Kick-off: linear axis with two independent carriages

A firm that rents handling cells to battery and packaging plants needs a horizontal linear axis module. It has two carriages in one line, each driven independently. Units move from site to site, are set up by different crews and get knocked about. We plan 200 a year. It is a premium product: lost rental days hurt more than the purchase price.

Each carriage carries 385 kg, with the load's centre up to 200 mm above its top face. With the other carriage parked at its own end, each needs at least 400 mm of travel. From rest, fully loaded, it must reach 8 m/s², and repeat a 400 mm move every 4 s. Rate the drives for 5 m/s, because longer versions will follow. Positions repeat within ±0.1 mm. With the power off, a carriage resists a 500 N push.

The controls brake before the ends. If 0.5 m/s remains, at an end or against the standing other carriage, a full load must still stop without metal striking metal.

Everything, drives included, fits within 1,950 mm along the travel, 1,400 mm across and 225 mm high, and weighs no more than 230 kg. It works indoors at 5 to 40 °C, in cardboard dust, on a 400 V supply.

The customer's tooling uses M10 T-nuts (DIN 508, 12 mm slots) in four rows along the travel, 36 and 112.5 mm either side of the centreline. It is located by 12 mm centring rings at ±40 and ±100 mm along the travel and ±20 and ±80 mm across it. The machine bed holds the module by the same nuts, in two rows 202 mm apart underneath.

Crews must be able to grease it without dismantling it, and change worn drive parts with the module still on its bed.

## Design

**Two carriages in one length**

I start with the thrust. A carriage of this size will weigh about 27 kg, so 412 kg at 8 m/s² needs 3.3 kN. A 400 mm move at that rate takes 2 × √(0.4/8) = 0.45 s. Repeated every 4 s, it needs a lasting thrust of 3.3 × √(0.45/4) = 1.1 kN.

A ball screw of 40 mm lead would turn at 7,500 rpm for 5 m/s, which is no use in the longer versions. With a rack, motor and gearbox ride on the carriage: 20 kg more to accelerate, and power cables in motion. A toothed belt keeps the drives still, so I take one belt per carriage, in lanes 115 mm apart.

Two single axes end to end would be simpler, but they add two more end heads of 187 mm each. That makes 2.1 m, and the limit is 1.95 m. So both carriages share one frame and one pair of rails. Carriage A's drive sits at one end and B's at the other. Each side is then the other turned half round, and no housing needs a left-hand version.

The belt clamps reach 242 mm from each carriage's centre. If they met head on, the centres could come no closer than 484 mm and the travel would fall to 368 mm. Because the lanes differ, each clamp can run into a bay under the other carriage's plate. The centres close to 401 mm and the travel is 451 mm. The upper run of each belt passes through a tunnel in the other carriage, and the return run goes through a chamber in the frame's base.

**From motor to belt**

A 50 mm AT10 belt on a 38-tooth pulley moves 380 mm a turn. At 5 m/s the pulley turns at 790 rpm. A 7:1 planetary stage puts the motor at 5,530 rpm, and it may run at 6,000.

- Peak: the gearbox gives 250 Nm. On a pitch radius of 60.5 mm that is 4.13 kN, or 10 m/s² before friction and rotating mass. The motor's 38.8 Nm × 7 × 0.97 = 263 Nm covers it.
- Lasting: 12.8 × 7 × 0.97 = 87 Nm, or 1.44 kN.
- Power off: the 20 Nm brake holds 140 Nm at the pulley, about 2.3 kN.

The motor stands coaxial with the pulley, out to the side. A right-angle gearbox would tuck it along the frame, but the width limit doesn't ask for that.

For repeatability I allow no keys. A cone set rated for 1,000 Nm holds the pulley. A backlash-free jaw coupling, good for 380 Nm at its weaker hub, joins shaft and gearbox, and its hubs grip by cones too. It also takes up the small offsets between the pilots of the drive train.

I tension each strand to 4.2 kN, just above the peak thrust, so no span goes slack at the temperature where it is set. The tight side then stays under 8.4 kN, and the belt may carry 11 kN. In the cold the aluminium frame shrinks more than the belt's steel cords, so the tension at 5 and 40 °C still has to be worked out. At rest the two strands pull each pulley with 8.4 kN; at peak thrust the drive pulley can see 12.5 kN. The inner 6308 bearing takes 8.4 × 48/88.5 = 4.6 kN of the standing pull. With its 42.3 kN rating that gives 800 million turns, and 240 million even at a constant 12.5 kN, so sealed bearings will do. The shaft's 32 mm end sees 39 MPa in shear at 250 Nm.

The idler turns on two more 6308s. Two screws behind its cover pull the axle outward along guide grooves to tension the belt.

**Where the belt's pull ends**

Each belt end lies in 23 grooves of an aluminium jaw: 8,400/23 = 365 N a tooth, without counting on friction. A clamp that long would stick far out of the carriage, so half of the jaw is a tongue inside the carriage body. Two 8 mm dowels pass the pull on, at 84 MPa in shear. A holder and a steel strip press the belt down. They bear on the belt alone, so their screws can follow its tolerance and creep.

Two size 35 rails stand 184 mm apart, with four long blocks per carriage, 180 mm apart along the rail. At peak thrust the payload pushes back with 3.9 kN, 249 mm above the belt. That puts 2.7 kN on each block, plus 1.0 kN of weight. The belt also pulls 57.5 mm off the centreline, which adds 4.13 × 57.5/(2 × 180) = 0.7 kN sideways. The rating is 66.7 kN. The margin is there for knocks. One rail is clamped against a milled shoulder. The other has 0.5 mm of play each side and takes its place from a carriage run along it.

Three polyurethane buffers meet steel stems, one at each end and one between the carriages. At the ends they have 12 mm before a clamp would reach the end plate.

**Making 200 a year**

Frame, carriage body and carriage plate are 6063 extrusions. Their slots, tunnels and chambers run the full length, and the same dies serve longer versions. Rail seats, block seats, faces and holes are milled, and so are the carriage body's bays, corners and grease grooves. End plates, housings, jaws, holders and most drive mounts are milled from 6061. Both bearing seats of the drive housing are bored in one pass, so that part gets one straight bore with circlip grooves. The coupling housing is turned from thick tube, then milled. The arms of the motor guards are cut from 15 mm 6061 plate, and their cross bars are sawn from flat bar and tapped.

Drive pulleys are sawn from toothed bar and bored. Shafts and idler axles are turned from 42CrMo4 and ground. The idlers are turned from C45 tube, because aluminium would grow away from the bearings when warm. Covers are laser-cut sheet; pressure strips and buffer stems start as sawn bar. Rails, blocks, belts, bearings, cone sets, couplings, gearboxes, motors and buffers are bought.

**Building and servicing it**

Rails go in first, then the carriages on their blocks, then end plates and housings. Each belt is drawn through its chamber on a cord and dropped into the jaws. The gearbox set plugs into the coupling while a straight driver can still pass the round gearbox to the flange screws. The square adapter plate and the motor follow, and the guard slides over them last.

A new belt goes in the same way with the frame on its bed, once tooling, carriage plate, holders, strips and end covers are off. With its plug pulled and its guard off, which takes four screws, a motor comes off with four more and one clamp screw, reached through a capped hole. Grease goes in at either end of the carriage plate and reaches all four blocks through grooves under it. Each motor has one socket for power, brake and encoder. No cable moves with a carriage.

**Against the brief**

- Payload, 385 kg at 200 mm: met, 3.7 kN vertically and 0.7 kN sideways on the worst block, rated for 66.7 kN.
- Travel: met, 451 mm against 400 mm.
- Acceleration from rest: met by calculation, about 9.5 m/s² at the start against 8 m/s². I estimate that the belt's teeth carry 4.4 kN from rest but only 2.8 kN at 5 m/s, so peak torque and top speed can't be used together. A 400 mm move at 8 m/s² peaks at 1.8 m/s, where the margin on the teeth is thinner; that is to be tested.
- Duty: met, 1.1 kN needed, or about 1.2 kN with the rotating parts, and 1.44 kN available.
- 5 m/s: met as a drive rating, at 5,530 of the motor's 6,000 rpm. On this length a full load only gets to about 2 m/s before it must brake.
- Repeatability, ±0.1 mm: to be tested. Each arcminute of gearbox backlash is worth 0.018 mm, so the gearbox must be ordered to a backlash limit, which isn't specified yet.
- Holding with the power off: met, 2.3 kN against 500 N.
- Stopping from 0.5 m/s: to be tested. I estimate 105 J per buffer, and a full load with its rotating parts brings about 56 J. Two loaded carriages closing at 0.5 m/s each bring about 112 J, which is over that estimate; to cover that case too, the middle buffer must be longer. A crash at working speed is far beyond the buffers, so the drives are set to watch both ends and the gap, from the motors' absolute encoders.
- Size: met, 1,762 × 1,380 × 210 mm over the motor guards, within 1,950 × 1,400 × 225 mm. They stand 22 mm higher than the carriages' top faces, so flat tooling that is wider than the frame may overhang a plate's outer end by 50 mm at most.
- Mass: adding up the pieces gives about 220 kg, of which the motor guards are 13 kg. That is under 230 kg, but only by 10 kg; to be weighed.
- Bed and tooling interfaces: met, with 12 mm slots and centring holes at the brief's spacings. The plate's top grease port opens into a centring hole, where a nipple would stand 12 mm proud under flat tooling. So both carriages have a plug there, sunk below the centring ring.
- 400 V supply: met, the motors are rated for it.
- Greasing and changes on the bed: met. The nipples are outside, drive heads come off at the ends, and motors and gearboxes at the sides.
- 5 to 40 °C and dust: to be tested. The blocks have wipers, but the frame's top is open. If dust packs the belt's teeth, it needs a cover strip, which isn't in the model yet.
- Cost: not costed.

For a rental unit, the motors are the exposed part. They reach 484 mm out from the housings, so a 1 kN knock on a bare motor's end would put up to 480 Nm on the gearbox and its mounts. Each therefore stands in an open guard: two arms with windows, one cross bar beyond the motor's end and one over its socket. The cable's plug passes between the bars. The arms are screwed to the sides of the gearbox flange, so a knock goes into the drive housing and not through the gearbox.

I estimate that 1 kN sideways at the guard's end bends it by about 4 mm, and the motor stands 7 mm inside. From about 1.7 kN the guard would touch the motor, so a hard drop can still do harm. That stays open: the buyer has yet to say what knocks a unit must survive, and harder ones need thicker guard arms.

design.py (build123d, millimetres) builds the pieces and their assembly, and ends with product, the parts list, where each made piece names the folder of its shop programs. Its other words: bodies: what moves as one, the first standing still; joins: how the copies of a body hold; joints: a tree, each at 0 in the pose drawn; stops: copies that meet at the end of a range; couples: gears, screws, belts and cables; cables: drawn only; order: each copy with the way it comes from, and how far; show: about six seconds of the product at work; stands: false if it is held, hung or bolted down; mounted: what a wall, door or bench holds; carries: the load of its use; yearly: how many are made in a year; spec: the ratings, loads, sizes and flows of such a product; drives: what moves each axis; tools: tool points with their payload; tolerances: datums, sizes and fits that matter, by piece. Part 1 of 3:

FILE: design.py
"""Dual-carriage, dual-belt linear axis, size 280. Side B is laid out; side A is the same turned half round Z, but for a few fittings."""
import math

from build123d import *


# Fasteners
PITCH = {4: 0.7, 6: 1.0, 8: 1.25, 10: 1.5}
TAP_DRILL = {4: 3.3, 6: 5.0, 8: 6.8, 10: 8.5}
CLEARANCE = {4: 4.5, 8: 9.0, 10: 11.0}
CAP_HEAD = {4: (7, 3), 8: (13, 6), 10: (16, 8)}  # ISO 4762: head, key
RUN_OUT = 2.4  # pitches drilled below a thread
COUNTERBORE_D, HEAD_SINK, CAPPED_SINK, CAP_T = 15, 9, 12, 3
CAP_WALL, CAP_BARB = 1.2, 0.4
DOWEL_D, DOWEL_SEAT_D, DOWEL_L, DOWEL_DEPTH, DOWEL_SLOT_L = 8, 7.98, 20, 10.5, 11
LEAD_IN = 0.5
PILOT_PLAY = 0.04  # comes off a made spigot, and goes on the bore that takes a bought one

# Frame
FRAME_L, FRAME_W, FRAME_H, FRAME_R = 1360, 280, 154, 5
OPENING_Y, LIP_Z, LIP_R = 110, 136, 4
TOP_GROOVE_Y, TOP_GROOVE_W, TOP_GROOVE_DEPTH = 126, 4, 1
WALL_Y, FLOOR_Z, GUSSET = 130, 66, 6
BANK_Y, TROUGH_Y, TROUGH_Z = 65, 60, 63  # the floor steps down between the rails
SERVICE_HOLES = [(-225, 100), (225, 100)]  # capped, in the far flank
SIDE_SLOTS = [(27.5, 10, 7, 19, 15), (56, 8, 5, 16, 12), (121, 5, 2, 7, 5.5), (140, 5, 2, 7, 5.5)]  # z, mouth, lip, width, depth: DIN 508 nuts 10 and 8, sensors
FOOT_SLOT = (101, 12, 8, 20, 16)  # y, mouth, lip, width, depth, for DIN 508 nuts 12 x M10
SILL_Z = 12  # two ledges lead the belt's end through its chamber, level with the end plates' windows
BELT_CHAMBER = [(11, 7, 2), (26, 7, 2), (26, 22, 2), (30.5, 22, 2), (30.5, SILL_Z, 1), (39, SILL_Z, 1), (39, 7, 2), (76, 7, 2), (76, SILL_Z, 1), (84.5, SILL_Z, 1),
                (84.5, 26.5, 3), (68, 43, 4), (68, 57, 3), (11, 57, 2), (11, 46, 3), (4, 39, 3), (4, 29, 3), (11, 22, 3)]
RAIL_CHAMBER = [(97, 23, 3), (119, 23, 3), (119, 43, 3), (77, 43, 2)]
FRAME_PORTS = [(0, 16), (0, 52), (116, 52), (121, 144.5), (-121, 144.5), (-116, 52)]
PORT_THREAD = 20

# Ball rail guide, size 35 (ISO 12090-1)
RAIL_Y, RAIL_Z, RAIL_L, RAIL_W, RAIL_H = 92, 60, 1356, 34, 32
RAIL_PITCH, RAIL_HOLES, RAIL_DECK, SEAT_PLAY = 80, 17, 17, 0.5
RAIL_XS = [RAIL_PITCH * (i - (RAIL_HOLES - 1) / 2) for i in range(RAIL_HOLES)]
RAIL_FLANK = [(RAIL_W / 2, 0), (RAIL_W / 2, 6), (6.5, 16.5, 11), (RAIL_W / 2, 27), (RAIL_W / 2, 29), (14, RAIL_H)]
RACEWAYS, RACEWAY_R = [(16, 10), (16, 23)], 2.8  # the balls' centres in each flank
BLOCK_W, BLOCK_H, BLOCK_L, BLOCK_GAP, BLOCK_CAP_L = 70, 55, 106, 8, 23
BLOCK_X, BLOCK_HOLES, BLOCK_THREAD, BLOCK_PORT_X = 90, (72, 50), 13, 59
WIPER_SCREWS, WIPER_SINK = [(-26, 36), (26, 36)], 5
ORING_BORE, ORING_CORD, ORING_SEAT = 5, 1.5, (8.6, 1.2)

# Belts, 50 AT10, 4.5 thick
LANE_Y, AXIS_Z, DRIVE_X = 57.5, 78.5, 781
IDLER_X = 774
BELT_W, BELT_PITCH, BELT_BACK, TOOTH_H, TOOTH_TIP, TOOTH_ANGLE = 50, 10, 2, 2.5, 5, 25
PULLEY_TEETH, PULLEY_D, PULLEY_W = 38, 119.1, 54  # ISO 17396: AT10
GROOVE_DEPTH, GROOVE_ROOT, ROOT_R, TIP_R = 2.6, 5, 0.4, 0.8  # the low-backlash gap
LEAD = PULLEY_TEETH * BELT_PITCH
BELT_LAND_Z = AXIS_Z + PULLEY_D / 2
BELT_TOP_Z = BELT_LAND_Z + BELT_BACK

# End plates, housings and covers
END_T, END_Y, END_Z, END_R = 22, 139, 5, 4
WAIST = [(124, 18), (127.5, 42), (END_Y, 65)]  # y above each step, z of the step
NOTCH_W, NOTCH_Z, RELIEF_R = 24, 19, 3
WINDOWS = [(136, 62, 18), (SILL_Z + 7, 56, 14)]  # z, width, height
WINDOW_LEAD_IN = 2  # at both mouths of the lower windows
HOUSING_L, HOUSING_Y, HOUSING_R = 161, 1, 2
HOUSING_X = FRAME_L / 2 + END_T
POCKET_W, POCKET_H, POCKET_R = 60, 137, 10.5
DRIVE_BOLTS = [(16, 27), (104, 27), (104, 130), (16, 130)]
IDLER_BOLTS = [(-16, 125), (-104, 125), (-104, 32), (-16, 32)]
HOUSING_DOWELS = [(16, 108), (104, 108)]
DRIVE_SINK, IDLER_SINK, END_THREAD = 64, 94, 15
GUIDE_W, GUIDE_H, GUIDE_DEPTH = 105, 30, 95
TENSION_Y, TENSION_SINK = 39, 24
COVER_T, COVER_THREAD, COUNTERSINK_D = 4, 10, 8.96  # ISO 10642: M4
DRIVE_COVER_HOLES = [(14, 12), (130, 12), (130, 147), (14, 147)]
IDLER_COVER_HOLES = [(-8, 22), (-117, 22), (-130, 138), (-8, 138)]

# Pulley shafts and bearings
# Two strands load each pulley with 8.4 kN; the worst bearing takes 4.6 kN, and lasts 42,000 h at a mean 2 m/s.
BEARING_BORE, BEARING_D, BEARING_W, RACE_D, SEAL_D, BEARING_R = 40, 90, 23, 56, 78, 1.5  # ISO 15: 6308
CIRCLIP_T, CIRCLIP_GROOVE_D, CIRCLIP_GROOVE_W = 3, 93.5, 3.15  # DIN 472: 90
SHAFT_CLIP_T, SHAFT_GROOVE_D, SHAFT_GROOVE_W = 1.75, 37.5, 1.85  # DIN 471: 40
INNER_BEARING_Y, OUTER_BEARING_Y = 5.5, 94  # the outer bearing locates the shaft; the inner one floats in its bore
SHAFT_Y, JOURNAL_Y, JOURNAL_D, SHOULDER_D = 1.5, 124, 32, 50
COUPLING_D, HUB_L, HUB_GAP, SPIDER_W, SPIDER_BORE, CLAW_BORE, CLAWS = 65, 35, 20, 15, 30, 38, 4  # jaw coupling, size 28
PULLEY_Y, SHAFT_END_Y = LANE_Y - PULLEY_W / 2, JOURNAL_Y + HUB_L
SEAT_D, AXLE_D = BEARING_BORE + 0.01, BEARING_BORE - 0.02  # the middles of k6 and g6
SHAFT_STEPS = [(SEAT_D, PULLEY_Y + PULLEY_W), (SHOULDER_D, OUTER_BEARING_Y), (SEAT_D, JOURNAL_Y), (JOURNAL_D, SHAFT_END_Y)]  # diameter, y where it ends
SHAFT_CLIPS = [(INNER_BEARING_Y, -1), (INNER_BEARING_Y + BEARING_W, 1), (OUTER_BEARING_Y + BEARING_W, 1)]  # the bearing's face, and the clip's side of it
HOUSING_CLIPS = [(OUTER_BEARING_Y, -1), (OUTER_BEARING_Y + BEARING_W, 1)]
LOCK_D, LOCK_L, LOCK_SCREWS = 65, 31, 8  # the locking assembly, under the middle of the belt
PULLEY_WEB, WEB_BORE = 10, 42  # the pulley stops on the shaft's collar
IDLER_D, IDLER_RIM_D, IDLER_W, IDLER_TREAD_W, RIM_FLARE = PULLEY_D - 2 * TOOTH_H, 124, 56, 51, 1
IDLER_BORE = BEARING_D - 0.027  # the middle of N6: the outer rings turn with the idler, whose steel grows as they do when it is warm
AXLE_L, AXLE_END_D, AXLE_SEAT, AXLE_CHAMFER = 93, 29.6, POCKET_W / 2 - 0.5, 3
AXLE_CLIPS = [(way * (CIRCLIP_T / 2 + BEARING_W + 0.1), way) for way in (1, -1)]
CENTRE_D, CENTRE_ANGLE = 4, 60
CENTRE_DEPTH = CENTRE_D / 2 / math.tan(math.radians(CENTRE_ANGLE / 2))

# Carriages
CARRIAGE_X = {"A": 327.5, "B": 337.5}  # from the middle, each toward its own motor
PLATE_L, PLATE_W, PLATE_T, PLATE_Z = 375, 278, 28, 160
PLATE_SLOT_YS, PLATE_SLOT = (112.5, 36), (12, 8, 20, 16)  # mouth, lip, width, depth, for DIN 508 nuts 12 x M10
PLATE_PITCH, PLATE_THREAD = 34, 17
PLATE_BOLTS = [(side * PLATE_PITCH * (i - 3.5), side * RAIL_Y) for side in (1, -1) for i in range(8)]
CENTRING_D, CENTRING_DEPTH = 12, 3  # H7, for centring rings
CENTRING_HOLES = [(-100, 0), (-40, 0), (40, 0), (100, 0), (0, 80), (0, 20), (0, -20), (0, -80)]
LUBE_PORTS, TOP_NIPPLE = [(70, 60), (-70, 60), (-65, -60), (70, -60)], (0, 20)
PORT_DEPTH, NIPPLE_Z = 11, 10
NIPPLE_PITCH, NIPPLE_BORE_L = 1, 29  # DIN 3405: M8 x 1
LUBE_D, LUBE_DEPTH, LUBE_FEED_X, LUBE_BRANCH_X, LUBE_BYPASS_Y = 4, 1.5, 162, 70, 81  # grooves closed by the plate, with flange sealant
PLATE_DOWELS = [(133, -94), (-133, -94)]
BODY_L, BODY_Y, BODY_Z = 344, 108, RAIL_Z + BLOCK_H
BODY_H = PLATE_Z - BODY_Z
FOOT_L, FOOT_Y, FOOT_T, REGISTER_H, INNER_GRIP = 294, 127, 10, 3, 4.5
KEEL_W, KEEL_H = 38, 47
TUNNEL_W, TUNNEL_H, TUNNEL_Z = 54, 16, 23
MAGNET_D, MAGNET_T, MAGNET_Z, GLUE_GAP = 15, 8, 25, 0.1  # trips the user's sensors in the frame's top side groove
HOLDER_END, HOLDER_W, HOLDER_TOP_Z = 242, 94, 158
HOLDER_X = BODY_L / 2 + 0.5
CHEEK_END, CHEEK_Z, JAW_PLAY = 217, 117, 0.5
CUTTER_R = 8.5  # inside corners of the carriage body
JAW_W, JAW_T = 76, 18
JAW_TEETH = [HOLDER_END - 7 - BELT_PITCH * i for i in range(23)]  # at 368 N a tooth they take the tight side's pull without friction
GROOVE_L, GROOVE_END_R = 57, 2
TONGUE_X, TONGUE_W, TONGUE_T = 8, 52, 10  # the jaw runs on into a tunnel of the body
EAR_XS, EAR_BOLT_X, EAR_DOWEL_X, EAR_Y = (134, 169), 144, 160, 37.5  # the jaw's ears, screwed and pinned to the body
EAR_R, EAR_CORNER, EAR_SINK, EAR_THREAD, EAR_DOWEL_DEPTH = 3.5, 2, 2, 19, 9
JAW_SEAT_Z = BELT_LAND_Z - TONGUE_T
JAW_SEAT, JAW_TUNNEL_H = (130, LANE_Y - HOLDER_W / 2 - 1), 19  # the seat's inner corner
BELT_SQUEEZE = 0.2  # holder and strip bear on the belt alone, so their screws take up its tolerance
CLAMP_Z = BELT_TOP_Z - BELT_SQUEEZE
STRIP_X, STRIP_L, STRIP_T, STRIP_SCREW_XS, STRIP_SCREW_L = 90, 160, 6, (35, 110), 12
BAY_X, BAY_PLAY = FOOT_L / 2 - 3.5, 3  # bays under the plate take the other carriage's clamp
CLAMP_BOLTS = [(197, -30), (227, -30), (227, 30), (197, 30)]  # x from the carriage's centre, y from the lane's

# Buffers
# Each takes 105 J in the 12 mm before metal meets: 0.65 m/s with the full payload, 1.8 m/s empty.
BUFFER_D, BUFFER_L, BUFFER_Z, BUFFER_STUD, BUFFER_THREAD = 40, 40, 87, 20, 23
STEM_AF, STEM_L, STEM_STUD, STEM_RELIEF = 22, 67, 18, (6.2, 3)
OUTER_END = FRAME_L / 2 - STEM_L - BUFFER_L - FOOT_L / 2  # where the buffer first touches its stem
LEAST_SPACING = FOOT_L + STEM_L + BUFFER_L
INNER_END = LEAST_SPACING - OUTER_END  # with the other carriage parked at its end

# Drive train
FLANGE_L, FLANGE_H, FLANGE_T, FLANGE_CORNER, FLANGE_BOLTS, FLANGE_THREAD = 154, 130, 27, 4, (135, 70), 21
FLANGE_SPIGOT_L, FLANGE_BORE, FLANGE_SINK = 5, 72, (18, 14)
BELL_D, BELL_L, BELL_FLAT, BELL_COLLAR = 120, 53, 53, (124, 1.5)
BELL_SPIGOT_D, SPIGOT_L, RECESS_DEPTH = 87, 3, 4
ACCESS_D, ACCESS_X, ACCESS_ZS = 11, 20, (7.5, 30)
GEAR_D, GEAR_L, SQUARE, SQUARE_CORNER = 115, 74, 140, 3
GEAR_PILOT_D, GEAR_PILOT_L, GEAR_CIRCLE, GEAR_THREAD, GEAR_SHAFT = 80, 4, 100, 16, (25, 55, 5)  # size 120 face: four M10; shaft, its reach, its collar
GEAR_NECK_L, RATIO = 14, 7
SUN_D, PLANET_D, PLANET_Z, PLANET_W, PLANET_PIN_D = 14.4, 36, 48, 18, 14
GEAR_BEARING, GEAR_BEARING_ZS = (30, 62, 16), (4, 22, 70)
ADAPTER_PLATE_T, ADAPTER_L = 30, 42
ADAPTER_BORE, ADAPTER_SINK, ADAPTER_THREAD, HUB_SCREW = 70, 21, 22, (22, 16)
MOTOR_PILOT_D, MOTOR_CIRCLE, MOTOR_SHAFT = 130, 165, (32, 58)  # IEC 60072: flange FF165, spigot j6
MOTOR_FLANGE_T, MOTOR_SPOT_FACE, MOTOR_SEAMS, MOTOR_L = 18, 2, (32, 147, 238), 258
MOTOR_HALF, MOTOR_TOP, MOTOR_BAND, MOTOR_RIB, MOTOR_RIB_END = 68, 43, 26, (65, 45), 205
MOTOR_TIES, MOTOR_COVER_SCREWS, MOTOR_COVER_T = (114, 74), (78, 88), 9
STATOR_D, STATOR_BORE, STATOR_Z, STATOR_L, AIR_GAP = 124, 76, 49, 80, 0.6
MOTOR_BEARINGS = [(35, 72, 17, 10), (25, 52, 15, 149)]  # bore, outside, width, z
BRAKE_D, BRAKE_Z, BRAKE_L, ENCODER_D, ENCODER_L, LEAD_WAY_Y = 84, 165, 35, 50, 28, 51
EARTH_POINT = (20, 50)
SOCKET_Z, SOCKET_BASE, SOCKET_D, SOCKET_H, SOCKET_AXIS, SOCKET_NOSE = 220, (27, 8), 26, 41, 27, (19, 37)
SOCKET_BROW, SOCKET_FLOOR, SOCKET_BORE = 9, 6, 20
BELL_Y = END_Y + FLANGE_T
GEAR_Y = BELL_Y + BELL_L
ADAPTER_Y = GEAR_Y + GEAR_L + ADAPTER_PLATE_T
HUB_SCREW_Z = ADAPTER_Y - GEAR_Y + HUB_SCREW[1]
MOTOR_Y = ADAPTER_Y + ADAPTER_L

# Motor guards, screwed to the sides of the gearbox flange; lengths run from the flange's back, heights from the drive's axis
GUARD_T, GUARD_START, GUARD_END, GUARD_TOP_Z, GUARD_R = 15, 2, 551, 210, 8
GUARD_BAR_W, GUARD_BAR_HOLE, GUARD_THREAD = 80, 25, 18
GUARD_WINDOW = (60, 100)
GUARD_WINDOWS = [(up, along) for up in (-42.5, 42.5) for along in (-180, -60, 60, 180)]  # from the arm's middle
GUARD_END_BAR = GUARD_END - 13.5
GUARD_TOP_BAR = (GUARD_TOP_Z - 12.5 - AXIS_Z, MOTOR_Y + SOCKET_Z - END_Y)  # over the motor's socket
GUARD_FLANGE_HOLES = [(52, FLANGE_T / 2), (-52, FLANGE_T / 2)]
GUARD_HOLES = GUARD_FLANGE_HOLES + [(GUARD_BAR_HOLE, GUARD_END_BAR), (-GUARD_BAR_HOLE, GUARD_END_BAR),
                                    (GUARD_TOP_BAR[0], GUARD_TOP_BAR[1] + GUARD_BAR_HOLE), (GUARD_TOP_BAR[0], GUARD_TOP_BAR[1] - GUARD_BAR_HOLE)]

ON_BASE = (Align.CENTER, Align.CENTER, Align.MIN)
HANGING = (Align.CENTER, Align.CENTER, Align.MAX)


# ---------------------------------------------------------------- sketches and features

def corners(length, width):
    return [(-length / 2, -width / 2), (length / 2, -width / 2), (length / 2, width / 2), (-length / 2, width / 2)]


def bolt_square(circle):
    return corners(circle / math.sqrt(2), circle / math.sqrt(2))


def bolt_ring(circle, count):
    return [(circle / 2 * math.cos(turn), circle / 2 * math.sin(turn)) for turn in (math.pi * (2 * k + 1) / count for k in range(count))]


def flipped(points):
    return [(-p[0], *p[1:]) for p in reversed(points)]


def symmetric(half):
    return half + flipped(half)


def outline(points):
    """A face through points (u, v) or (u, v, corner radius)."""
    with BuildSketch() as sketch:
        with BuildLine():
            Polyline(*[p[:2] for p in points], close=True)
        make_face()
        for radius in sorted({p[2] for p in points if len(p) > 2}):
            spots = [p[:2] for p in points if p[2:] == (radius,)]
            fillet([v for v in sketch.vertices() if any(math.dist((v.X, v.Y), s) < 1e-6 for s in spots)], radius)
    face = sketch.face()
    return face if face.normal_at().Z > 0 else -face


def rounded_box(u, v, width, height, radius):
    return outline([(u + a, v + b, radius) for a, b in corners(width, height)])


def cut_square(length, width, corner):
    u, v = length / 2, width / 2
    return outline(symmetric([(u - corner, -v), (u, corner - v), (u, v - corner), (u - corner, v)]))


def t_slot(mouth, lip, width, depth, radius=0.5):
    """A T-slot as (across, inward, radius), from one edge of its mouth to the other."""
    side = [(width / 2, depth), (width / 2, lip), (mouth / 2, lip), (mouth / 2, 0)]
    return [(*p, min(radius, (width - mouth) / 5)) for p in flipped(side) + side]


def along_x(face, start, end, mode=Mode.ADD):
    extrude(Plane.YZ.offset(start) * face, end - start, dir=(1, 0, 0), mode=mode)


def along_z(face, start, end, mode=Mode.ADD):
    extrude(Plane.XY.offset(start) * face, end - start, dir=(0, 0, 1), mode=mode)


def turned(profile, mode=Mode.ADD):
    """Revolves points (diameter, z) about Z."""
    revolve(Plane.XZ * outline([(p[0] / 2, *p[1:]) for p in profile]), Axis.Z, mode=mode)


def ring(outside, inside, start, end, mode=Mode.ADD):
    turned([(inside, start), (outside, start), (outside, end), (inside, end)], mode)


def on_x(x, way, points):
    return [Plane((x, y, z), z_dir=(way, 0, 0)).location for y, z in points]


def on_y(y, way, points):
    return [Plane((x, y, z), x_dir=(-way, 0, 0), z_dir=(0, way, 0)).location for x, z in points]


def on_z(z, way, points):
    return [Plane((x, y, z), x_dir=(1, 0, 0), z_dir=(0, 0, way)).location for x, y in points]


def holes(places, diameter, depth, lead_in=0):
    with Locations(*places):
        Cylinder(diameter / 2, depth, align=HANGING, mode=Mode.SUBTRACT)
        if lead_in:
            Cone(diameter / 2, diameter / 2 + lead_in, lead_in, align=HANGING, mode=Mode.SUBTRACT)


def tapped(places, size, depth):
    holes(places, size, depth)
    holes(places, TAP_DRILL[size], depth + RUN_OUT * PITCH[size])


def counterbored(places, sink, depth):
    holes(places, COUNTERBORE_D, sink)
    holes(places, CLEARANCE[8], depth)


def dowel_holes(places, diameter=DOWEL_SEAT_D, depth=DOWEL_DEPTH):
    holes(places, diameter, depth, LEAD_IN)
    holes(places, DOWEL_D - 0.2, depth + 1)


def dowel_hole_and_slot(places):
    """The loose side of a pair of dowels: a round hole, and a slot that points at it."""
    hole, slot = places
    dowel_holes([hole], DOWEL_D)
    with BuildSketch(Plane(slot.position, slot.position - hole.position, slot.z_axis.direction)) as mouth:
        SlotOverall(DOWEL_SLOT_L, DOWEL_D)
    extrude(mouth.sketch, -DOWEL_DEPTH, mode=Mode.SUBTRACT)


def next_to(faces, width):
    """Where clips or grooves of that width begin, each on its side of a face."""
    return [face if way > 0 else face - width for face, way in faces]


def tooth_flare(height):
    return height * math.tan(math.radians(TOOTH_ANGLE))


# ---------------------------------------------------------------- frame and ends

def frame_section(stock=0):
    """The extrusion; stock is what the rail seats carry before they are milled."""
    side, (foot_y, *foot) = FRAME_W / 2, FOOT_SLOT
    inner, outer = RAIL_Y - RAIL_W / 2 + stock, RAIL_Y + RAIL_W / 2 + SEAT_PLAY - stock
    groove_out, groove_in, groove_z = TOP_GROOVE_Y + TOP_GROOVE_W / 2, TOP_GROOVE_Y - TOP_GROOVE_W / 2, FRAME_H - TOP_GROOVE_DEPTH
    half = [(foot_y + a, d, r) for a, d, r in t_slot(*foot)] + [(side, 0, 1)]
    half += [(side - d, z + a, r) for z, *slot in SIDE_SLOTS for a, d, r in t_slot(*slot)]
    half += [(side, FRAME_H, FRAME_R), (groove_out, FRAME_H), (groove_out, groove_z, 0.5), (groove_in, groove_z, 0.5), (groove_in, FRAME_H),
             (OPENING_Y, FRAME_H, LIP_R), (OPENING_Y, LIP_Z, LIP_R), (WALL_Y, LIP_Z, 2), (WALL_Y, FLOOR_Z + GUSSET, 2), (WALL_Y - GUSSET, FLOOR_Z, 2),
             (outer, FLOOR_Z), (outer, RAIL_Z + stock), (inner, RAIL_Z + stock), (inner, FLOOR_Z), (BANK_Y, FLOOR_Z, 2), (TROUGH_Y, TROUGH_Z, 2)]
    with BuildSketch() as section:
        add(outline(symmetric(half)))
        for chamber in (BELT_CHAMBER, RAIL_CHAMBER):
            add([outline(chamber), outline(flipped(chamber))], mode=Mode.SUBTRACT)
    return section.face()


RAIL_BOLTS = [(side * x, side * RAIL_Y) for side in (1, -1) for x in RAIL_XS]


def make_frame():
    """The far rail lies against its shoulder; the near one has play on both sides, and takes its place from the carriage."""
    with BuildPart() as frame:
        along_x(frame_section(), -FRAME_L / 2, FRAME_L / 2)
        with Locations((0, -RAIL_Y, RAIL_Z)):
            Box(FRAME_L, RAIL_W + 2 * SEAT_PLAY, FLOOR_Z - RAIL_Z, align=ON_BASE, mode=Mode.SUBTRACT)
        holes(on_y(FRAME_W / 2, 1, SERVICE_HOLES), COUNTERBORE_D, FRAME_W / 2 - WALL_Y)
        holes(on_z(RAIL_Z, 1, RAIL_BOLTS), 8, RAIL_DECK)
        for way in (1, -1):
            tapped(on_x(way * FRAME_L / 2, way, FRAME_PORTS), 8, PORT_THREAD)
    return frame.part


def relieved_side(radius):
    """Underside and flank of an end piece, relieved so that nuts slide past it into the frame's slots."""
    (deep, ledge), (shallow, step), (side, eave) = WAIST
    near, far = FOOT_SLOT[0] - NOTCH_W / 2, FOOT_SLOT[0] + NOTCH_W / 2
    return [(near, END_Z), (near, NOTCH_Z, RELIEF_R), (far, NOTCH_Z, RELIEF_R), (far, END_Z), (side, END_Z), (side, ledge), (deep, ledge, RELIEF_R),
            (deep, step, RELIEF_R), (shallow, step), (shallow, eave, RELIEF_R), (side, eave), (side, FRAME_H, radius)]


def end_plate_outline():
    return outline(symmetric(relieved_side(END_R)))


def belt_windows():
    return [rounded_box(side * LANE_Y, z, width, height, RELIEF_R) for z, width, height in WINDOWS for side in (1, -1)]


def make_end_plate():
    with BuildPart() as plate:
        along_x(end_plate_outline(), 0, END_T)
        for window in belt_windows():
            along_x(window, 0, END_T, Mode.SUBTRACT)
        mouths = [wire for face in plate.faces().filter_by(Axis.X) for wire in face.inner_wires() if wire.center().Z < AXIS_Z]
        chamfer([edge for wire in mouths for edge in wire.edges()], WINDOW_LEAD_IN)
        counterbored(on_x(END_T, 1, FRAME_PORTS), HEAD_SINK, END_T)
        tapped(on_x(END_T, 1, DRIVE_BOLTS + IDLER_BOLTS), 8, END_THREAD)
        dowel_holes(on_x(END_T, 1, symmetric(HOUSING_DOWELS)))
        holes(on_x(END_T, 1, [(0, BUFFER_Z)]), 8, END_T)
    return plate.part


def drive_outline():
    return rounded_box((HOUSING_Y + END_Y) / 2, (END_Z + FRAME_H) / 2, END_Y - HOUSING_Y, FRAME_H - END_Z, HOUSING_R)


def idler_outline():
    return outline(flipped([(HOUSING_Y, END_Z, HOUSING_R), *relieved_side(HOUSING_R), (HOUSING_Y, FRAME_H, HOUSING_R)]))


DRIVE_AXIS = (DRIVE_X - HOUSING_X, AXIS_Z)
FLANGE_TAPS = [(DRIVE_AXIS[0] + x, AXIS_Z + z) for x, z in corners(*FLANGE_BOLTS)]
TENSION_BOLTS = [(-LANE_Y + side * TENSION_Y, AXIS_Z) for side in (1, -1)]


def make_drive_housing():
    with BuildPart() as housing:
        along_x(drive_outline(), 0, HOUSING_L)
        along_x(rounded_box(LANE_Y, AXIS_Z, POCKET_W, POCKET_H, POCKET_R), 0, HOUSING_L, Mode.SUBTRACT)
        holes(on_y(END_Y, 1, [DRIVE_AXIS]), BEARING_D, END_Y - LANE_Y, LEAD_IN)
        holes(on_y(HOUSING_Y, -1, [DRIVE_AXIS]), BEARING_D, LANE_Y, LEAD_IN)
        for y in next_to(HOUSING_CLIPS, CIRCLIP_GROOVE_W):
            holes(on_y(y, -1, [DRIVE_AXIS]), CIRCLIP_GROOVE_D, CIRCLIP_GROOVE_W)
        tapped(on_y(END_Y, 1, FLANGE_TAPS), 10, FLANGE_THREAD)
        counterbored(on_x(HOUSING_L, 1, DRIVE_BOLTS), DRIVE_SINK, HOUSING_L)
        tapped(on_x(HOUSING_L, 1, DRIVE_COVER_HOLES), 4, COVER_THREAD)
        dowel_hole_and_slot(on_x(0, -1, HOUSING_DOWELS))
    return housing.part


def make_idler_housing():
    with BuildPart() as housing:
        along_x(idler_outline(), 0, HOUSING_L)
        along_x(rounded_box(-LANE_Y, AXIS_Z, POCKET_W, POCKET_H, POCKET_R), 0, HOUSING_L, Mode.SUBTRACT)
        along_x(rounded_box(-LANE_Y, AXIS_Z, GUIDE_W, GUIDE_H, POCKET_R), 0, GUIDE_DEPTH, Mode.SUBTRACT)
        counterbored(on_x(HOUSING_L, 1, TENSION_BOLTS), TENSION_SINK, HOUSING_L - GUIDE_DEPTH)
        counterbored(on_x(HOUSING_L, 1, IDLER_BOLTS), IDLER_SINK, HOUSING_L)
        tapped(on_x(HOUSING_L, 1, IDLER_COVER_HOLES), 4, COVER_THREAD)
        dowel_hole_and_slot(on_x(0, -1, flipped(HOUSING_DOWELS)))
    return housing.part


def make_drive_cover():
    with BuildPart() as cover:
        along_x(drive_outline(), 0, COVER_T)
        holes(on_x(COVER_T, 1, DRIVE_COVER_HOLES), CLEARANCE[4], COVER_T, (COUNTERSINK_D - CLEARANCE[4]) / 2)
    return cover.part


def make_idler_cover():
    with BuildPart() as cover:
        along_x(idler_outline(), 0, COVER_T)
        holes(on_x(COVER_T, 1, IDLER_COVER_HOLES), CLEARANCE[4], COVER_T, (COUNTERSINK_D - CLEARANCE[4]) / 2)
    return cover.part


# ---------------------------------------------------------------- carriages

BLOCK_PLACES = corners(2 * BLOCK_X, 2 * RAIL_Y)
BLOCK_BOLTS = [(x + a, y + b) for x, y in BLOCK_PLACES for a, b in corners(*BLOCK_HOLES)]
INNER_BLOCK_BOLTS = [p for p in BLOCK_BOLTS if abs(p[1]) < RAIL_Y]
OUTER_BLOCK_BOLTS = [p for p in BLOCK_BOLTS if abs(p[1]) > RAIL_Y]
BLOCK_PORTS = [(math.copysign(BLOCK_X - BLOCK_PORT_X, x), math.copysign(RAIL_Y, y)) for x, y in LUBE_PORTS]
EAR_BOLTS = [(x, LANE_Y + y) for x, y in corners(2 * EAR_BOLT_X, 2 * EAR_Y)]
EAR_DOWELS = [(x, LANE_Y + y) for x, y in corners(2 * EAR_DOWEL_X, 2 * EAR_Y)]
STRIP_SCREWS = [(way * x, LANE_Y) for way in (1, -1) for x in STRIP_SCREW_XS]
HOLDER_BAY = (HOLDER_W / 2 + BAY_PLAY - LANE_Y, CLAMP_Z - 1 - BODY_Z)  # its inner side, its floor
JAW_BAY = (JAW_W + 2 * BAY_PLAY, BELT_LAND_Z - JAW_T - 1 - BODY_Z)  # its width, its floor
LUBE_FEEDS = [(-LUBE_FEED_X, 0), (LUBE_FEED_X, 0)]
LUBE_BENDS = [(math.copysign(LUBE_BRANCH_X, x), math.copysign(LUBE_BYPASS_Y, y)) for x, y in LUBE_PORTS]
LUBE_GROOVES = [LUBE_FEEDS, [(0, 0), TOP_NIPPLE], *[[(x, 0), (x, y), (port[0], y), port] for (x, y), port in zip(LUBE_BENDS, BLOCK_PORTS)],
                *[[(x, port[1]), port] for (x, _), port in zip(LUBE_BENDS, LUBE_PORTS) if x != port[0]]]


def plate_section(stock=0):
    """The extrusion; stock is what both faces carry before they are milled."""
    mouth, lip, width, depth = PLATE_SLOT
    slot = t_slot(mouth, lip + stock, width, depth + stock)
    half = [(PLATE_W / 2, -stock), (PLATE_W / 2, PLATE_T + stock)]
    half += [(y - a, PLATE_T + stock - d, r)[:3 if d else 2] for y in PLATE_SLOT_YS for a, d, r in slot]
    return outline(symmetric(half))


def make_carriage_plate():
    with BuildPart() as plate:
        along_x(plate_section(), -PLATE_L / 2, PLATE_L / 2)
        counterbored(on_z(PLATE_T, 1, PLATE_BOLTS), CAPPED_SINK, PLATE_T)
        holes(on_z(PLATE_T, 1, CENTRING_HOLES), CENTRING_D, CENTRING_DEPTH, LEAD_IN)
        tapped(on_z(PLATE_T, 1, LUBE_PORTS), 8, PORT_DEPTH)
        tapped(on_z(PLATE_T, 1, [TOP_NIPPLE]), 6, PORT_DEPTH)
        holes(on_z(PLATE_T, 1, LUBE_PORTS + [TOP_NIPPLE]), LUBE_D, PLATE_T)
        for way in (1, -1):
            end = on_x(way * PLATE_L / 2, way, [(0, NIPPLE_Z)])
            holes(end, 8, PORT_DEPTH)
            holes(end, 8 - NIPPLE_PITCH, NIPPLE_BORE_L)
        holes(on_z(0, -1, LUBE_FEEDS), LUBE_D, NIPPLE_Z)
        dowel_hole_and_slot(on_z(0, -1, PLATE_DOWELS))
    return plate.part


REGISTER_YS = (RAIL_Y - BLOCK_W / 2, -RAIL_Y + BLOCK_W / 2 + SEAT_PLAY)  # one row of blocks bears on its shoulder, the other floats


def body_section(stock=0):
    """The extrusion; stock is what the top and the block seats carry before they are milled."""
    def half(register):
        return [(KEEL_W / 2, -KEEL_H, 2), (KEEL_W / 2, -REGISTER_H, 4), (register + stock, -REGISTER_H), (register + stock, -stock),
                (FOOT_Y, -stock), (FOOT_Y, FOOT_T, 1), (BODY_Y, FOOT_T, 1), (BODY_Y, BODY_H + stock)]
    with BuildSketch() as section:
        add(outline(half(REGISTER_YS[0]) + flipped(half(-REGISTER_YS[1]))))
        add(rounded_box(-LANE_Y, TUNNEL_Z, TUNNEL_W, TUNNEL_H, 1), mode=Mode.SUBTRACT)
        add(rounded_box(LANE_Y, JAW_SEAT_Z - BODY_Z + JAW_TUNNEL_H / 2, TUNNEL_W, JAW_TUNNEL_H, 0.5), mode=Mode.SUBTRACT)
    return section.face()


def corner_cut(x, y):
    """All of the body's corner that lies beyond x and y."""
    far_x, far_y = math.copysign(BODY_L, x), math.copysign(FRAME_W, y)
    return outline([(x, y, CUTTER_R), (far_x, y), (far_x, far_y), (x, far_y)])


def make_carriage_body():
    with BuildPart() as body:
        along_x(body_section(), -BODY_L / 2, BODY_L / 2)
        cut_back, middle = (BODY_L - FOOT_L) / 2, (BODY_L + FOOT_L) / 4
        with Locations((middle, 0, -REGISTER_H), (-middle, 0, -REGISTER_H)):
            Box(cut_back, 2 * KEEL_W, KEEL_H, align=HANGING, mode=Mode.SUBTRACT)
        for way, side in corners(2, 2):
            along_z(corner_cut(way * FOOT_L / 2, side * BODY_Y), 0, BODY_H, Mode.SUBTRACT)
        seat_z = JAW_SEAT_Z - BODY_Z
        for way in (1, -1):
            along_z(corner_cut(way * JAW_SEAT[0], JAW_SEAT[1]), seat_z, BODY_H, Mode.SUBTRACT)
            along_z(corner_cut(way * BAY_X, HOLDER_BAY[0]), HOLDER_BAY[1], BODY_H, Mode.SUBTRACT)
            along_z(rounded_box(way * HOLDER_END, -LANE_Y, 2 * (HOLDER_END - BAY_X), JAW_BAY[0], CUTTER_R), JAW_BAY[1], BODY_H, Mode.SUBTRACT)
        counterbored(on_z(BODY_H, 1, INNER_BLOCK_BOLTS), BODY_H - INNER_GRIP, BODY_H)
        holes(on_z(FOOT_T, 1, OUTER_BLOCK_BOLTS), CLEARANCE[8], FOOT_T)
        tapped(on_z(BODY_H, 1, PLATE_BOLTS), 8, PLATE_THREAD)
        dowel_holes(on_z(BODY_H, 1, PLATE_DOWELS))
        tapped(on_z(seat_z, 1, EAR_BOLTS), 8, EAR_THREAD)
        dowel_holes(on_z(seat_z, 1, EAR_DOWELS), depth=EAR_DOWEL_DEPTH)
        holes(on_z(BODY_H, 1, STRIP_SCREWS), 8, BODY_H - seat_z - JAW_TUNNEL_H)
        with BuildSketch(Plane.XY.offset(BODY_H)):
            for groove in LUBE_GROOVES:
                for a, b in zip(groove, groove[1:]):
                    SlotCenterPoint(((a[0] + b[0]) / 2, (a[1] + b[1]) / 2), b, LUBE_D)
        extrude(amount=-LUBE_DEPTH, mode=Mode.SUBTRACT)
        holes(on_z(BODY_H, 1, BLOCK_PORTS), LUBE_D, BODY_H)
        for way in (1, -1):
            tapped(on_x(way * FOOT_L / 2, way, [(0, BUFFER_Z - BODY_Z)]), 8, BUFFER_THREAD)
        holes(on_y(BODY_Y, 1, [(0, MAGNET_Z)]), MAGNET_D + GLUE_GAP, MAGNET_T)
    return body.part


HOLDER_L, HOLDER_T = HOLDER_END - HOLDER_X, HOLDER_TOP_Z - CLAMP_Z
CLAMP_HOLES = [(x - HOLDER_X, y) for x, y in CLAMP_BOLTS]
EAR_HOLES = [(EAR_BOLT_X - HOLDER_X, side * EAR_Y) for side in (1, -1)]
EAR_PINS = [(EAR_DOWEL_X - HOLDER_X, side * EAR_Y) for side in (1, -1)]
JAW_GROOVES = [(x - HOLDER_X, 0) for x in JAW_TEETH]


def holder_outline():
    return outline([(HOLDER_L / 2 + x, y) for x, y in corners(HOLDER_L, HOLDER_W)])


def make_belt_holder():
    """Origin: on the belt's back, at the body's end. It presses the belt into the jaw's head, which its cheeks straddle."""
    with BuildPart() as holder:
        along_z(holder_outline(), 0, HOLDER_T)
        inner, outer, cheek_end = JAW_W / 2 + JAW_PLAY, HOLDER_W / 2, CHEEK_END - HOLDER_X
        for side in (1, -1):
            along_z(outline([(0, side * inner), (cheek_end, side * inner), (cheek_end, side * outer), (0, side * outer)]), CHEEK_Z - CLAMP_Z, 0)
        counterbored(on_z(HOLDER_T, 1, CLAMP_HOLES), CAPPED_SINK, HOLDER_T)
    return holder.part


def jaw_outline():
    """Head, ears and tongue."""
    rear, front, ear = EAR_XS[0] - HOLDER_X, EAR_XS[1] - HOLDER_X, HOLDER_W / 2
    half = [(HOLDER_L, JAW_W / 2), (front, JAW_W / 2, EAR_R), (front, ear), (rear + EAR_CORNER, ear), (rear, ear - EAR_CORNER),
            (rear, TONGUE_W / 2, EAR_R), (TONGUE_X - HOLDER_X, TONGUE_W / 2, EAR_CORNER)]
    return outline(half + [(x, -y, *radius) for x, y, *radius in reversed(half)])


def make_clamp_jaw():
    """Origin: on the lands between its AT10 grooves, at the body's end."""
    with BuildPart() as jaw:
        along_z(jaw_outline(), -TONGUE_T, 0)
        Box(HOLDER_L, JAW_W, JAW_T, align=(Align.MIN, Align.CENTER, Align.MAX))
        with BuildSketch(Plane.XY.offset(-GROOVE_DEPTH)):
            with Locations(*JAW_GROOVES):
                RectangleRounded(GROOVE_ROOT, GROOVE_L, GROOVE_END_R)
        extrude(amount=GROOVE_DEPTH, taper=-TOOTH_ANGLE, mode=Mode.SUBTRACT)
        holes(on_z(0, 1, CLAMP_HOLES), 8, JAW_T)
        counterbored(on_z(0, 1, EAR_HOLES), EAR_SINK, TONGUE_T)
        dowel_hole_and_slot(on_z(0, 1, EAR_PINS))
    return jaw.part


def make_pressure_strip():
    """Presses the belt into the jaw's tongue."""
    with BuildPart() as strip:
        Box(STRIP_L, BELT_W, STRIP_T)
    return strip.part


def make_buffer_stem():
    with BuildPart() as stem:
        with BuildSketch():
            RegularPolygon(STEM_AF / 2, 6, major_radius=False)
        extrude(amount=STEM_L)
        neck, neck_l = STEM_RELIEF
        turned([(0, 0), (neck, 0), (neck, -neck_l), (8, -neck_l), (8, 1 - STEM_STUD), (6, -STEM_STUD), (0, -STEM_STUD)])
    return stem.part


# ---------------------------------------------------------------- pulleys and shafts

def pulley_section():
    """AT10 toothed bar."""
    root = PULLEY_D / 2 - GROOVE_DEPTH
    groove = outline(symmetric([(GROOVE_ROOT / 2, root, ROOT_R), (GROOVE_ROOT / 2 + tooth_flare(GROOVE_DEPTH), PULLEY_D / 2)])).rotate(Axis.Z, -90)
    with BuildSketch() as section:
        Circle(PULLEY_D / 2)
        with PolarLocations(0, PULLEY_TEETH):
            add(groove, mode=Mode.SUBTRACT)
        fillet([v for v in section.vertices() if math.hypot(v.X, v.Y) > PULLEY_D / 2 - ROOT_R], TIP_R)
    return section.face()


def make_drive_pulley():
    with BuildPart() as pulley:
        along_z(pulley_section(), 0, PULLEY_W)
        holes(on_z(0, -1, [(0, 0)]), LOCK_D, PULLEY_W - PULLEY_WEB, LEAD_IN)
        holes(on_z(PULLEY_W, 1, [(0, 0)]), WEB_BORE, PULLEY_WEB, LEAD_IN)
    return pulley.part


def shaft_profile():
    """(diameter, z) along the drive shaft, with a lead-in on each seat."""
    points, start = [], 0
    for k, (d, y) in enumerate(SHAFT_STEPS):
        end = y - SHAFT_Y
        points += [(d - 2 * LEAD_IN, start), (d, start + LEAD_IN)] if k == 0 else [(d, start)]
        points += [(d, end - LEAD_IN), (d - 2 * LEAD_IN, end)] if k > 1 else [(d, end)]
        start = end
    return points


SHAFT_GROOVES = [y - SHAFT_Y for y in next_to(SHAFT_CLIPS, SHAFT_GROOVE_W)]
AXLE_GROOVES = next_to(AXLE_CLIPS, SHAFT_GROOVE_W)


def make_drive_shaft():
    with BuildPart() as shaft:
        length = SHAFT_END_Y - SHAFT_Y
        turned([(0, CENTRE_DEPTH), (CENTRE_D, 0), *shaft_profile(), (CENTRE_D, length), (0, length - CENTRE_DEPTH)])
        for z in SHAFT_GROOVES:
            ring(SHOULDER_D, SHAFT_GROOVE_D, z, z + SHAFT_GROOVE_W, Mode.SUBTRACT)
    return shaft.part


def about_middle(half):
    return half + [(d, -z) for d, z in reversed(half)]


def make_idler_pulley():
    """A circlip in the middle of the bore is the shoulder for one bearing from each side."""
    with BuildPart() as idler:
        side, groove = IDLER_W / 2, CIRCLIP_GROOVE_W / 2
        turned(about_middle([(IDLER_D, IDLER_TREAD_W / 2), (IDLER_RIM_D, IDLER_TREAD_W / 2 + RIM_FLARE), (IDLER_RIM_D, side), (BEARING_D + 2 * LEAD_IN, side),
                             (IDLER_BORE, side - LEAD_IN), (IDLER_BORE, groove), (CIRCLIP_GROOVE_D, groove)]))
    return idler.part


AXLE_HALF = [(AXLE_END_D - 2 * AXLE_CHAMFER, AXLE_L / 2), (AXLE_END_D, AXLE_L / 2 - AXLE_CHAMFER), (AXLE_END_D, AXLE_SEAT),
             (AXLE_D - 2 * LEAD_IN, AXLE_SEAT), (AXLE_D, AXLE_SEAT - LEAD_IN)]


def make_idler_axle():
    with BuildPart() as axle:
        turned(about_middle([(0, AXLE_L / 2 - CENTRE_DEPTH), (CENTRE_D, AXLE_L / 2), *AXLE_HALF]))
        for z in AXLE_GROOVES:
            ring(SHOULDER_D, SHAFT_GROOVE_D, z, z + SHAFT_GROOVE_W, Mode.SUBTRACT)
        holes(on_x(BEARING_BORE / 2, 1, [(0, TENSION_Y), (0, -TENSION_Y)]), 8, BEARING_BORE)
    return axle.part


# ---------------------------------------------------------------- gearbox mounts (Z toward the motor, Y up)

def spigot(d, length):
    turned([(0, 0), (d, 0), (d, LEAD_IN - length), (d - 2 * LEAD_IN, -length), (0, -length)])


def make_gearbox_flange():
    with BuildPart() as flange:
        along_z(cut_square(FLANGE_L, FLANGE_H, FLANGE_CORNER), 0, FLANGE_T)
        spigot(BEARING_D - PILOT_PLAY, FLANGE_SPIGOT_L)
        front = on_z(FLANGE_T, 1, [(0, 0)])
        holes(front, BELL_SPIGOT_D, RECESS_DEPTH, LEAD_IN)
        holes(front, FLANGE_BORE, FLANGE_T + FLANGE_SPIGOT_L)
        holes(on_z(FLANGE_T, 1, corners(*FLANGE_BOLTS)), CLEARANCE[10], FLANGE_T)
        holes(on_z(-FLANGE_SPIGOT_L, -1, bolt_square(GEAR_CIRCLE)), FLANGE_SINK[0], FLANGE_SPIGOT_L + FLANGE_SINK[1])
        holes(on_z(0, -1, bolt_square(GEAR_CIRCLE)), CLEARANCE[10], FLANGE_T)
        for way in (1, -1):
            tapped(on_x(way * FLANGE_L / 2, way, GUARD_FLANGE_HOLES), 8, GUARD_THREAD)
    return flange.part


ACCESS_HOLES = [(side * ACCESS_X, z) for z in ACCESS_ZS for side in (1, -1)]


def make_coupling_housing():
    with BuildPart() as bell:
        collar_d, collar_l = BELL_COLLAR
        turned([(0, 0), (collar_d, 0), (collar_d, collar_l), (BELL_D, collar_l), (BELL_D, BELL_L - LEAD_IN), (BELL_D - 2 * LEAD_IN, BELL_L), (0, BELL_L)])
        spigot(BELL_SPIGOT_D - PILOT_PLAY, SPIGOT_L)
        holes(on_z(BELL_L, 1, [(0, 0)]), GEAR_PILOT_D + PILOT_PLAY, BELL_L + SPIGOT_L, LEAD_IN)
        with Locations((0, BELL_FLAT, 0)):
            Box(collar_d, collar_d / 2, BELL_L, align=(Align.CENTER, Align.MIN, Align.MIN), mode=Mode.SUBTRACT)
        holes(on_y(BELL_FLAT, 1, ACCESS_HOLES), ACCESS_D, BELL_FLAT)
        holes(on_z(BELL_L, 1, bolt_square(GEAR_CIRCLE)), CLEARANCE[10], BELL_L)
    return bell.part


def make_adapter_plate():
    """One bore centres the motor adapter on the gearbox's neck. The plate goes on after the flange screws, which it hides from a driver."""
    with BuildPart() as plate:
        along_z(cut_square(SQUARE, SQUARE, SQUARE_CORNER), 0, ADAPTER_PLATE_T)
        holes(on_z(0, -1, [(0, 0)]) + on_z(ADAPTER_PLATE_T, 1, [(0, 0)]), GEAR_PILOT_D + PILOT_PLAY, ADAPTER_PLATE_T / 2, LEAD_IN)
        holes(on_z(ADAPTER_PLATE_T, 1, bolt_square(GEAR_CIRCLE)), CLEARANCE[8], ADAPTER_PLATE_T)
    return plate.part


def make_motor_adapter():
    with BuildPart() as adapter:
        along_z(cut_square(SQUARE, SQUARE, SQUARE_CORNER), 0, ADAPTER_L)
        spigot(GEAR_PILOT_D, SPIGOT_L)
        front = on_z(ADAPTER_L, 1, [(0, 0)])
        holes(front, MOTOR_PILOT_D + PILOT_PLAY, RECESS_DEPTH, LEAD_IN)
        holes(front, ADAPTER_BORE, ADAPTER_L + SPIGOT_L)
        counterbored(on_z(ADAPTER_L, 1, bolt_square(GEAR_CIRCLE)), ADAPTER_SINK, ADAPTER_L)
        tapped(on_z(ADAPTER_L, 1, bolt_square(MOTOR_CIRCLE)), 10, ADAPTER_THREAD)
        holes(on_y(-SQUARE / 2, -1, [HUB_SCREW]), ACCESS_D, SQUARE / 2)  # the key's way to the clamp hub
    return adapter.part


def make_guard_arm():
    """The same flat piece serves on both sides of a motor. Origin: mid-thickness, on the drive's axis, level with the flange's back."""
    with BuildPart() as arm:
        low, high = END_Z - AXIS_Z, GUARD_TOP_Z - AXIS_Z
        up, along = (low + high) / 2, (GUARD_START + GUARD_END) / 2
        along_x(rounded_box(up, along, high - low, GUARD_END - GUARD_START, GUARD_R), -GUARD_T / 2, GUARD_T / 2)
        for a, b in GUARD_WINDOWS:
            along_x(rounded_box(up + a, along + b, *GUARD_WINDOW, GUARD_R), -GUARD_T / 2, GUARD_T / 2, Mode.SUBTRACT)
        holes(on_x(GUARD_T / 2, 1, GUARD_HOLES), CLEARANCE[8], GUARD_T)
    return arm.part


def make_guard_bar():
    """Ties the two arms, beyond the motor's end and over its socket."""
    with BuildPart() as bar:
        Box(FLANGE_L, GUARD_BAR_W, GUARD_T)
        for way in (1, -1):
            tapped(on_x(way * FLANGE_L / 2, way, [(GUARD_BAR_HOLE, 0), (-GUARD_BAR_HOLE, 0)]), 8, GUARD_THREAD)
    return bar.part


# ---------------------------------------------------------------- bought: guides, belt, bearings, coupling

def make_guide_rail():
    with BuildPart() as rail:
        along_x(outline(symmetric(RAIL_FLANK)), -RAIL_L / 2, RAIL_L / 2)
        holes(on_x(RAIL_L / 2, 1, symmetric(RACEWAYS)), 2 * RACEWAY_R, RAIL_L)
        counterbored(on_z(RAIL_H, 1, [(x, 0) for x in RAIL_XS]), CAPPED_SINK, RAIL_H)
    return rail.part


def block_section(inset=0):
    side = BLOCK_W / 2 - inset
    with BuildSketch() as way:
        add(outline(symmetric(RAIL_FLANK)))
        offset(amount=0.04, kind=Kind.INTERSECTION)
    with BuildSketch() as section:
        add(outline(symmetric([(side - GUSSET, BLOCK_GAP), (side, BLOCK_GAP + GUSSET), (side, BLOCK_H - 1), (side - 1, BLOCK_H)])))
        add(way.sketch, mode=Mode.SUBTRACT)
    return section.face()


def make_runner_block():
    with BuildPart() as block:
        along_x(block_section(), -BLOCK_L / 2, BLOCK_L / 2)
        holes(on_z(BLOCK_H, 1, corners(*BLOCK_HOLES)), 8, BLOCK_THREAD)
        for way in (1, -1):
            holes(on_x(way * BLOCK_L / 2, way, WIPER_SCREWS), 4, COVER_THREAD)
    return block.part


def make_wiper_cap():
    """Ball return and wiper at each end of a runner block, with the top grease port."""
    with BuildPart() as cap:
        along_x(block_section(0.5), 0, BLOCK_CAP_L)
        port = on_z(BLOCK_H, 1, [(BLOCK_PORT_X - BLOCK_L / 2, 0)])
        holes(port, *ORING_SEAT)
        holes(port, 3, BLOCK_H - RAIL_H)
        holes(on_x(BLOCK_CAP_L, 1, WIPER_SCREWS), 7.5, WIPER_SINK)
        holes(on_x(BLOCK_CAP_L, 1, WIPER_SCREWS), CLEARANCE[4], BLOCK_CAP_L)
    return cap.part


BELT_SPAN = DRIVE_X + IDLER_X
BELT_PHASE = (CARRIAGE_X["B"] + JAW_TEETH[0] - DRIVE_X) % BELT_PITCH  # from the top of the drive pulley to the next tooth


def belt_station(run):
    """The place on the belt's inner face, run mm along its pitch line from the top of the drive pulley; Y points outward."""
    lap, rest = divmod(run, LEAD / 2 + BELT_SPAN)
    wrapped = min(rest, LEAD / 2)
    return Pos(-BELT_SPAN * lap, 0) * Rot(0, 0, -180 * lap - 360 * wrapped / LEAD) * Pos(rest - wrapped, PULLEY_D / 2)

def make_belt():
    """Origin: on the drive pulley's axis."""
    with BuildPart() as belt:
        tooth = symmetric([(-TOOTH_TIP / 2 - tooth_flare(TOOTH_H), 0), (-TOOTH_TIP / 2, -TOOTH_H)])
        stations = [belt_station(BELT_PHASE + BELT_PITCH * i) for i in range((2 * BELT_SPAN + LEAD) // BELT_PITCH)]
        toothed = Wire.make_polygon([(station * Pos(*p)).position for station in stations for p in tooth])
        with BuildSketch(Plane.XZ):
            with Locations((-BELT_SPAN / 2, 0)):
                SlotCenterToCenter(BELT_SPAN, PULLEY_D + 2 * BELT_BACK)
            add(Face(toothed), mode=Mode.SUBTRACT)
        extrude(amount=BELT_W / 2, both=True)
    return belt.part


def raceway(play=0):
    """The inner ring's outside, with its ball groove."""
    shoulder, middle = RACE_D + play, BEARING_W / 2
    return [(shoulder, middle - 4), (shoulder - 5, middle, 5), (shoulder, middle + 4)]


def make_bearing_inner():
    with BuildPart() as race:
        turned([(BEARING_BORE, 0, BEARING_R), (RACE_D, 0), *raceway(), (RACE_D, BEARING_W), (BEARING_BORE, BEARING_W, BEARING_R)])
    return race.part


def make_bearing_outer():
    """The outer ring, with balls, cage and seals set back from its faces."""
    with BuildPart() as race:
        lip, near, far = RACE_D + 0.06, 0.5, BEARING_W - 0.5
        turned([(BEARING_D, 0, BEARING_R), (SEAL_D, 0), (SEAL_D, near), (lip, near), *raceway(0.06), (lip, far), (SEAL_D, far),
                (SEAL_D, BEARING_W), (BEARING_D, BEARING_W, BEARING_R)])
    return race.part


def make_circlip():
    with BuildPart() as clip:
        with BuildSketch():
            Circle(CIRCLIP_GROOVE_D / 2)
            with Locations((0, 1.6)):
                Circle(CIRCLIP_GROOVE_D / 2 - 6, mode=Mode.SUBTRACT)
            with Locations((14, 38), (-14, 38)):
                Circle(4.5)
                Circle(1.75, mode=Mode.SUBTRACT)
            Rectangle(20, CIRCLIP_GROOVE_D, align=(Align.CENTER, Align.MIN), mode=Mode.SUBTRACT)
        extrude(amount=CIRCLIP_T)
    return clip.part


def make_shaft_circlip():
    with BuildPart() as clip:
        with BuildSketch():
            with Locations((0, -0.9)):
                Circle(SHAFT_GROOVE_D / 2 + 3.5)
            with Locations((4, 22), (-4, 22)):
                Circle(3.2)
                Circle(1.25, mode=Mode.SUBTRACT)
            Circle(SHAFT_GROOVE_D / 2, mode=Mode.SUBTRACT)
            Rectangle(2.5, SHAFT_GROOVE_D, align=(Align.CENTER, Align.MIN), mode=Mode.SUBTRACT)
        extrude(amount=SHAFT_CLIP_T)
    return clip.part


def make_locking_assembly():
    with BuildPart() as lock:
        ring(LOCK_D, BEARING_BORE, -LOCK_L / 2, LOCK_L / 2)
        chamfer(lock.edges().filter_by(GeomType.CIRCLE), LEAD_IN)
        Box(LOCK_D, 2, LOCK_L, align=(Align.MIN, Align.CENTER, Align.CENTER), mode=Mode.SUBTRACT)
        screw_heads(on_z(-LOCK_L / 2, -1, bolt_ring((LOCK_D + BEARING_BORE) / 2, LOCK_SCREWS)), 10, 6)
    return lock.part


def claw_sectors(count, start):
    """Sectors of the coupling, each as wide as a claw or a lobe of the spider."""
    wedge = outline([(0, 0), *[(COUPLING_D, side * COUPLING_D * math.tan(math.pi / (4 * CLAWS))) for side in (-1, 1)]])
    with BuildSketch() as sector:
        Circle(COUPLING_D / 2)
        Circle(CLAW_BORE / 2, mode=Mode.SUBTRACT)
        add(wedge, mode=Mode.INTERSECT)
    return [sector.face().rotate(Axis.Z, start + 360 * k / count) for k in range(count)]


def make_coupling_hub(bore):
    """Eight screws between the claws draw its clamping ring on to a cone, which grips the plain shaft."""
    with BuildPart() as hub:
        ring(COUPLING_D, bore, 0, HUB_L)
        chamfer(hub.edges().group_by(Axis.Z)[0], LEAD_IN)
        ring(COUPLING_D, bore + 8, HUB_L / 2, HUB_L / 2 + 2, Mode.SUBTRACT)
        circle = bolt_ring((COUPLING_D + CLAW_BORE) / 2, 2 * CLAWS)
        holes(on_z(HUB_L, 1, circle), 9.5, 6)
        screw_heads(on_z(HUB_L - 6, 1, circle), 8.5, 5)
        for claw in claw_sectors(CLAWS, 0):
            along_z(claw, HUB_L, HUB_L + (HUB_GAP + SPIDER_W) / 2)
    return hub.part


def make_coupling_spider():
    with BuildPart() as spider:
        ring(CLAW_BORE, SPIDER_BORE, -SPIDER_W / 2, SPIDER_W / 2)
        for lobe in claw_sectors(2 * CLAWS, 90 / CLAWS):
            along_z(lobe, -SPIDER_W / 2, SPIDER_W / 2)
        with Locations(*bolt_ring(COUPLING_D - 4, 2 * CLAWS)):
            Cylinder(1.5, HUB_GAP)  # pips that keep the hubs apart
    return spider.part


# ---------------------------------------------------------------- bought: planetary gearbox, origin on its output face

PLANET_PLACES = [Rot(0, 0, 120 * k) * Pos((SUN_D + PLANET_D) / 2, 0, PLANET_Z) for k in range(3)]


def make_sealed_ring(bore, outside, width):
    with BuildPart() as sealed:
        ring(outside, bore + 0.06, 0, width)
        third = (outside - bore) / 3
        for z in (0, width - 0.5):
            ring(outside - third, bore + third, z, z + 0.5, Mode.SUBTRACT)
    return sealed.part


def make_shaft_seal():
    """DIN 3760 A 30 x 62 x 7; its lip presses on the shaft."""
    with BuildPart() as seal:
        lip, outside = GEAR_BEARING[0] - 1.1, GEAR_BEARING[1]
        turned([(outside, 0), (outside, 7), (outside - 4, 7), (outside - 4, 2), (lip + 7, 2), (lip + 4, 6), (lip, 6), (lip, 4), (lip + 3, 0)])
    return seal.part
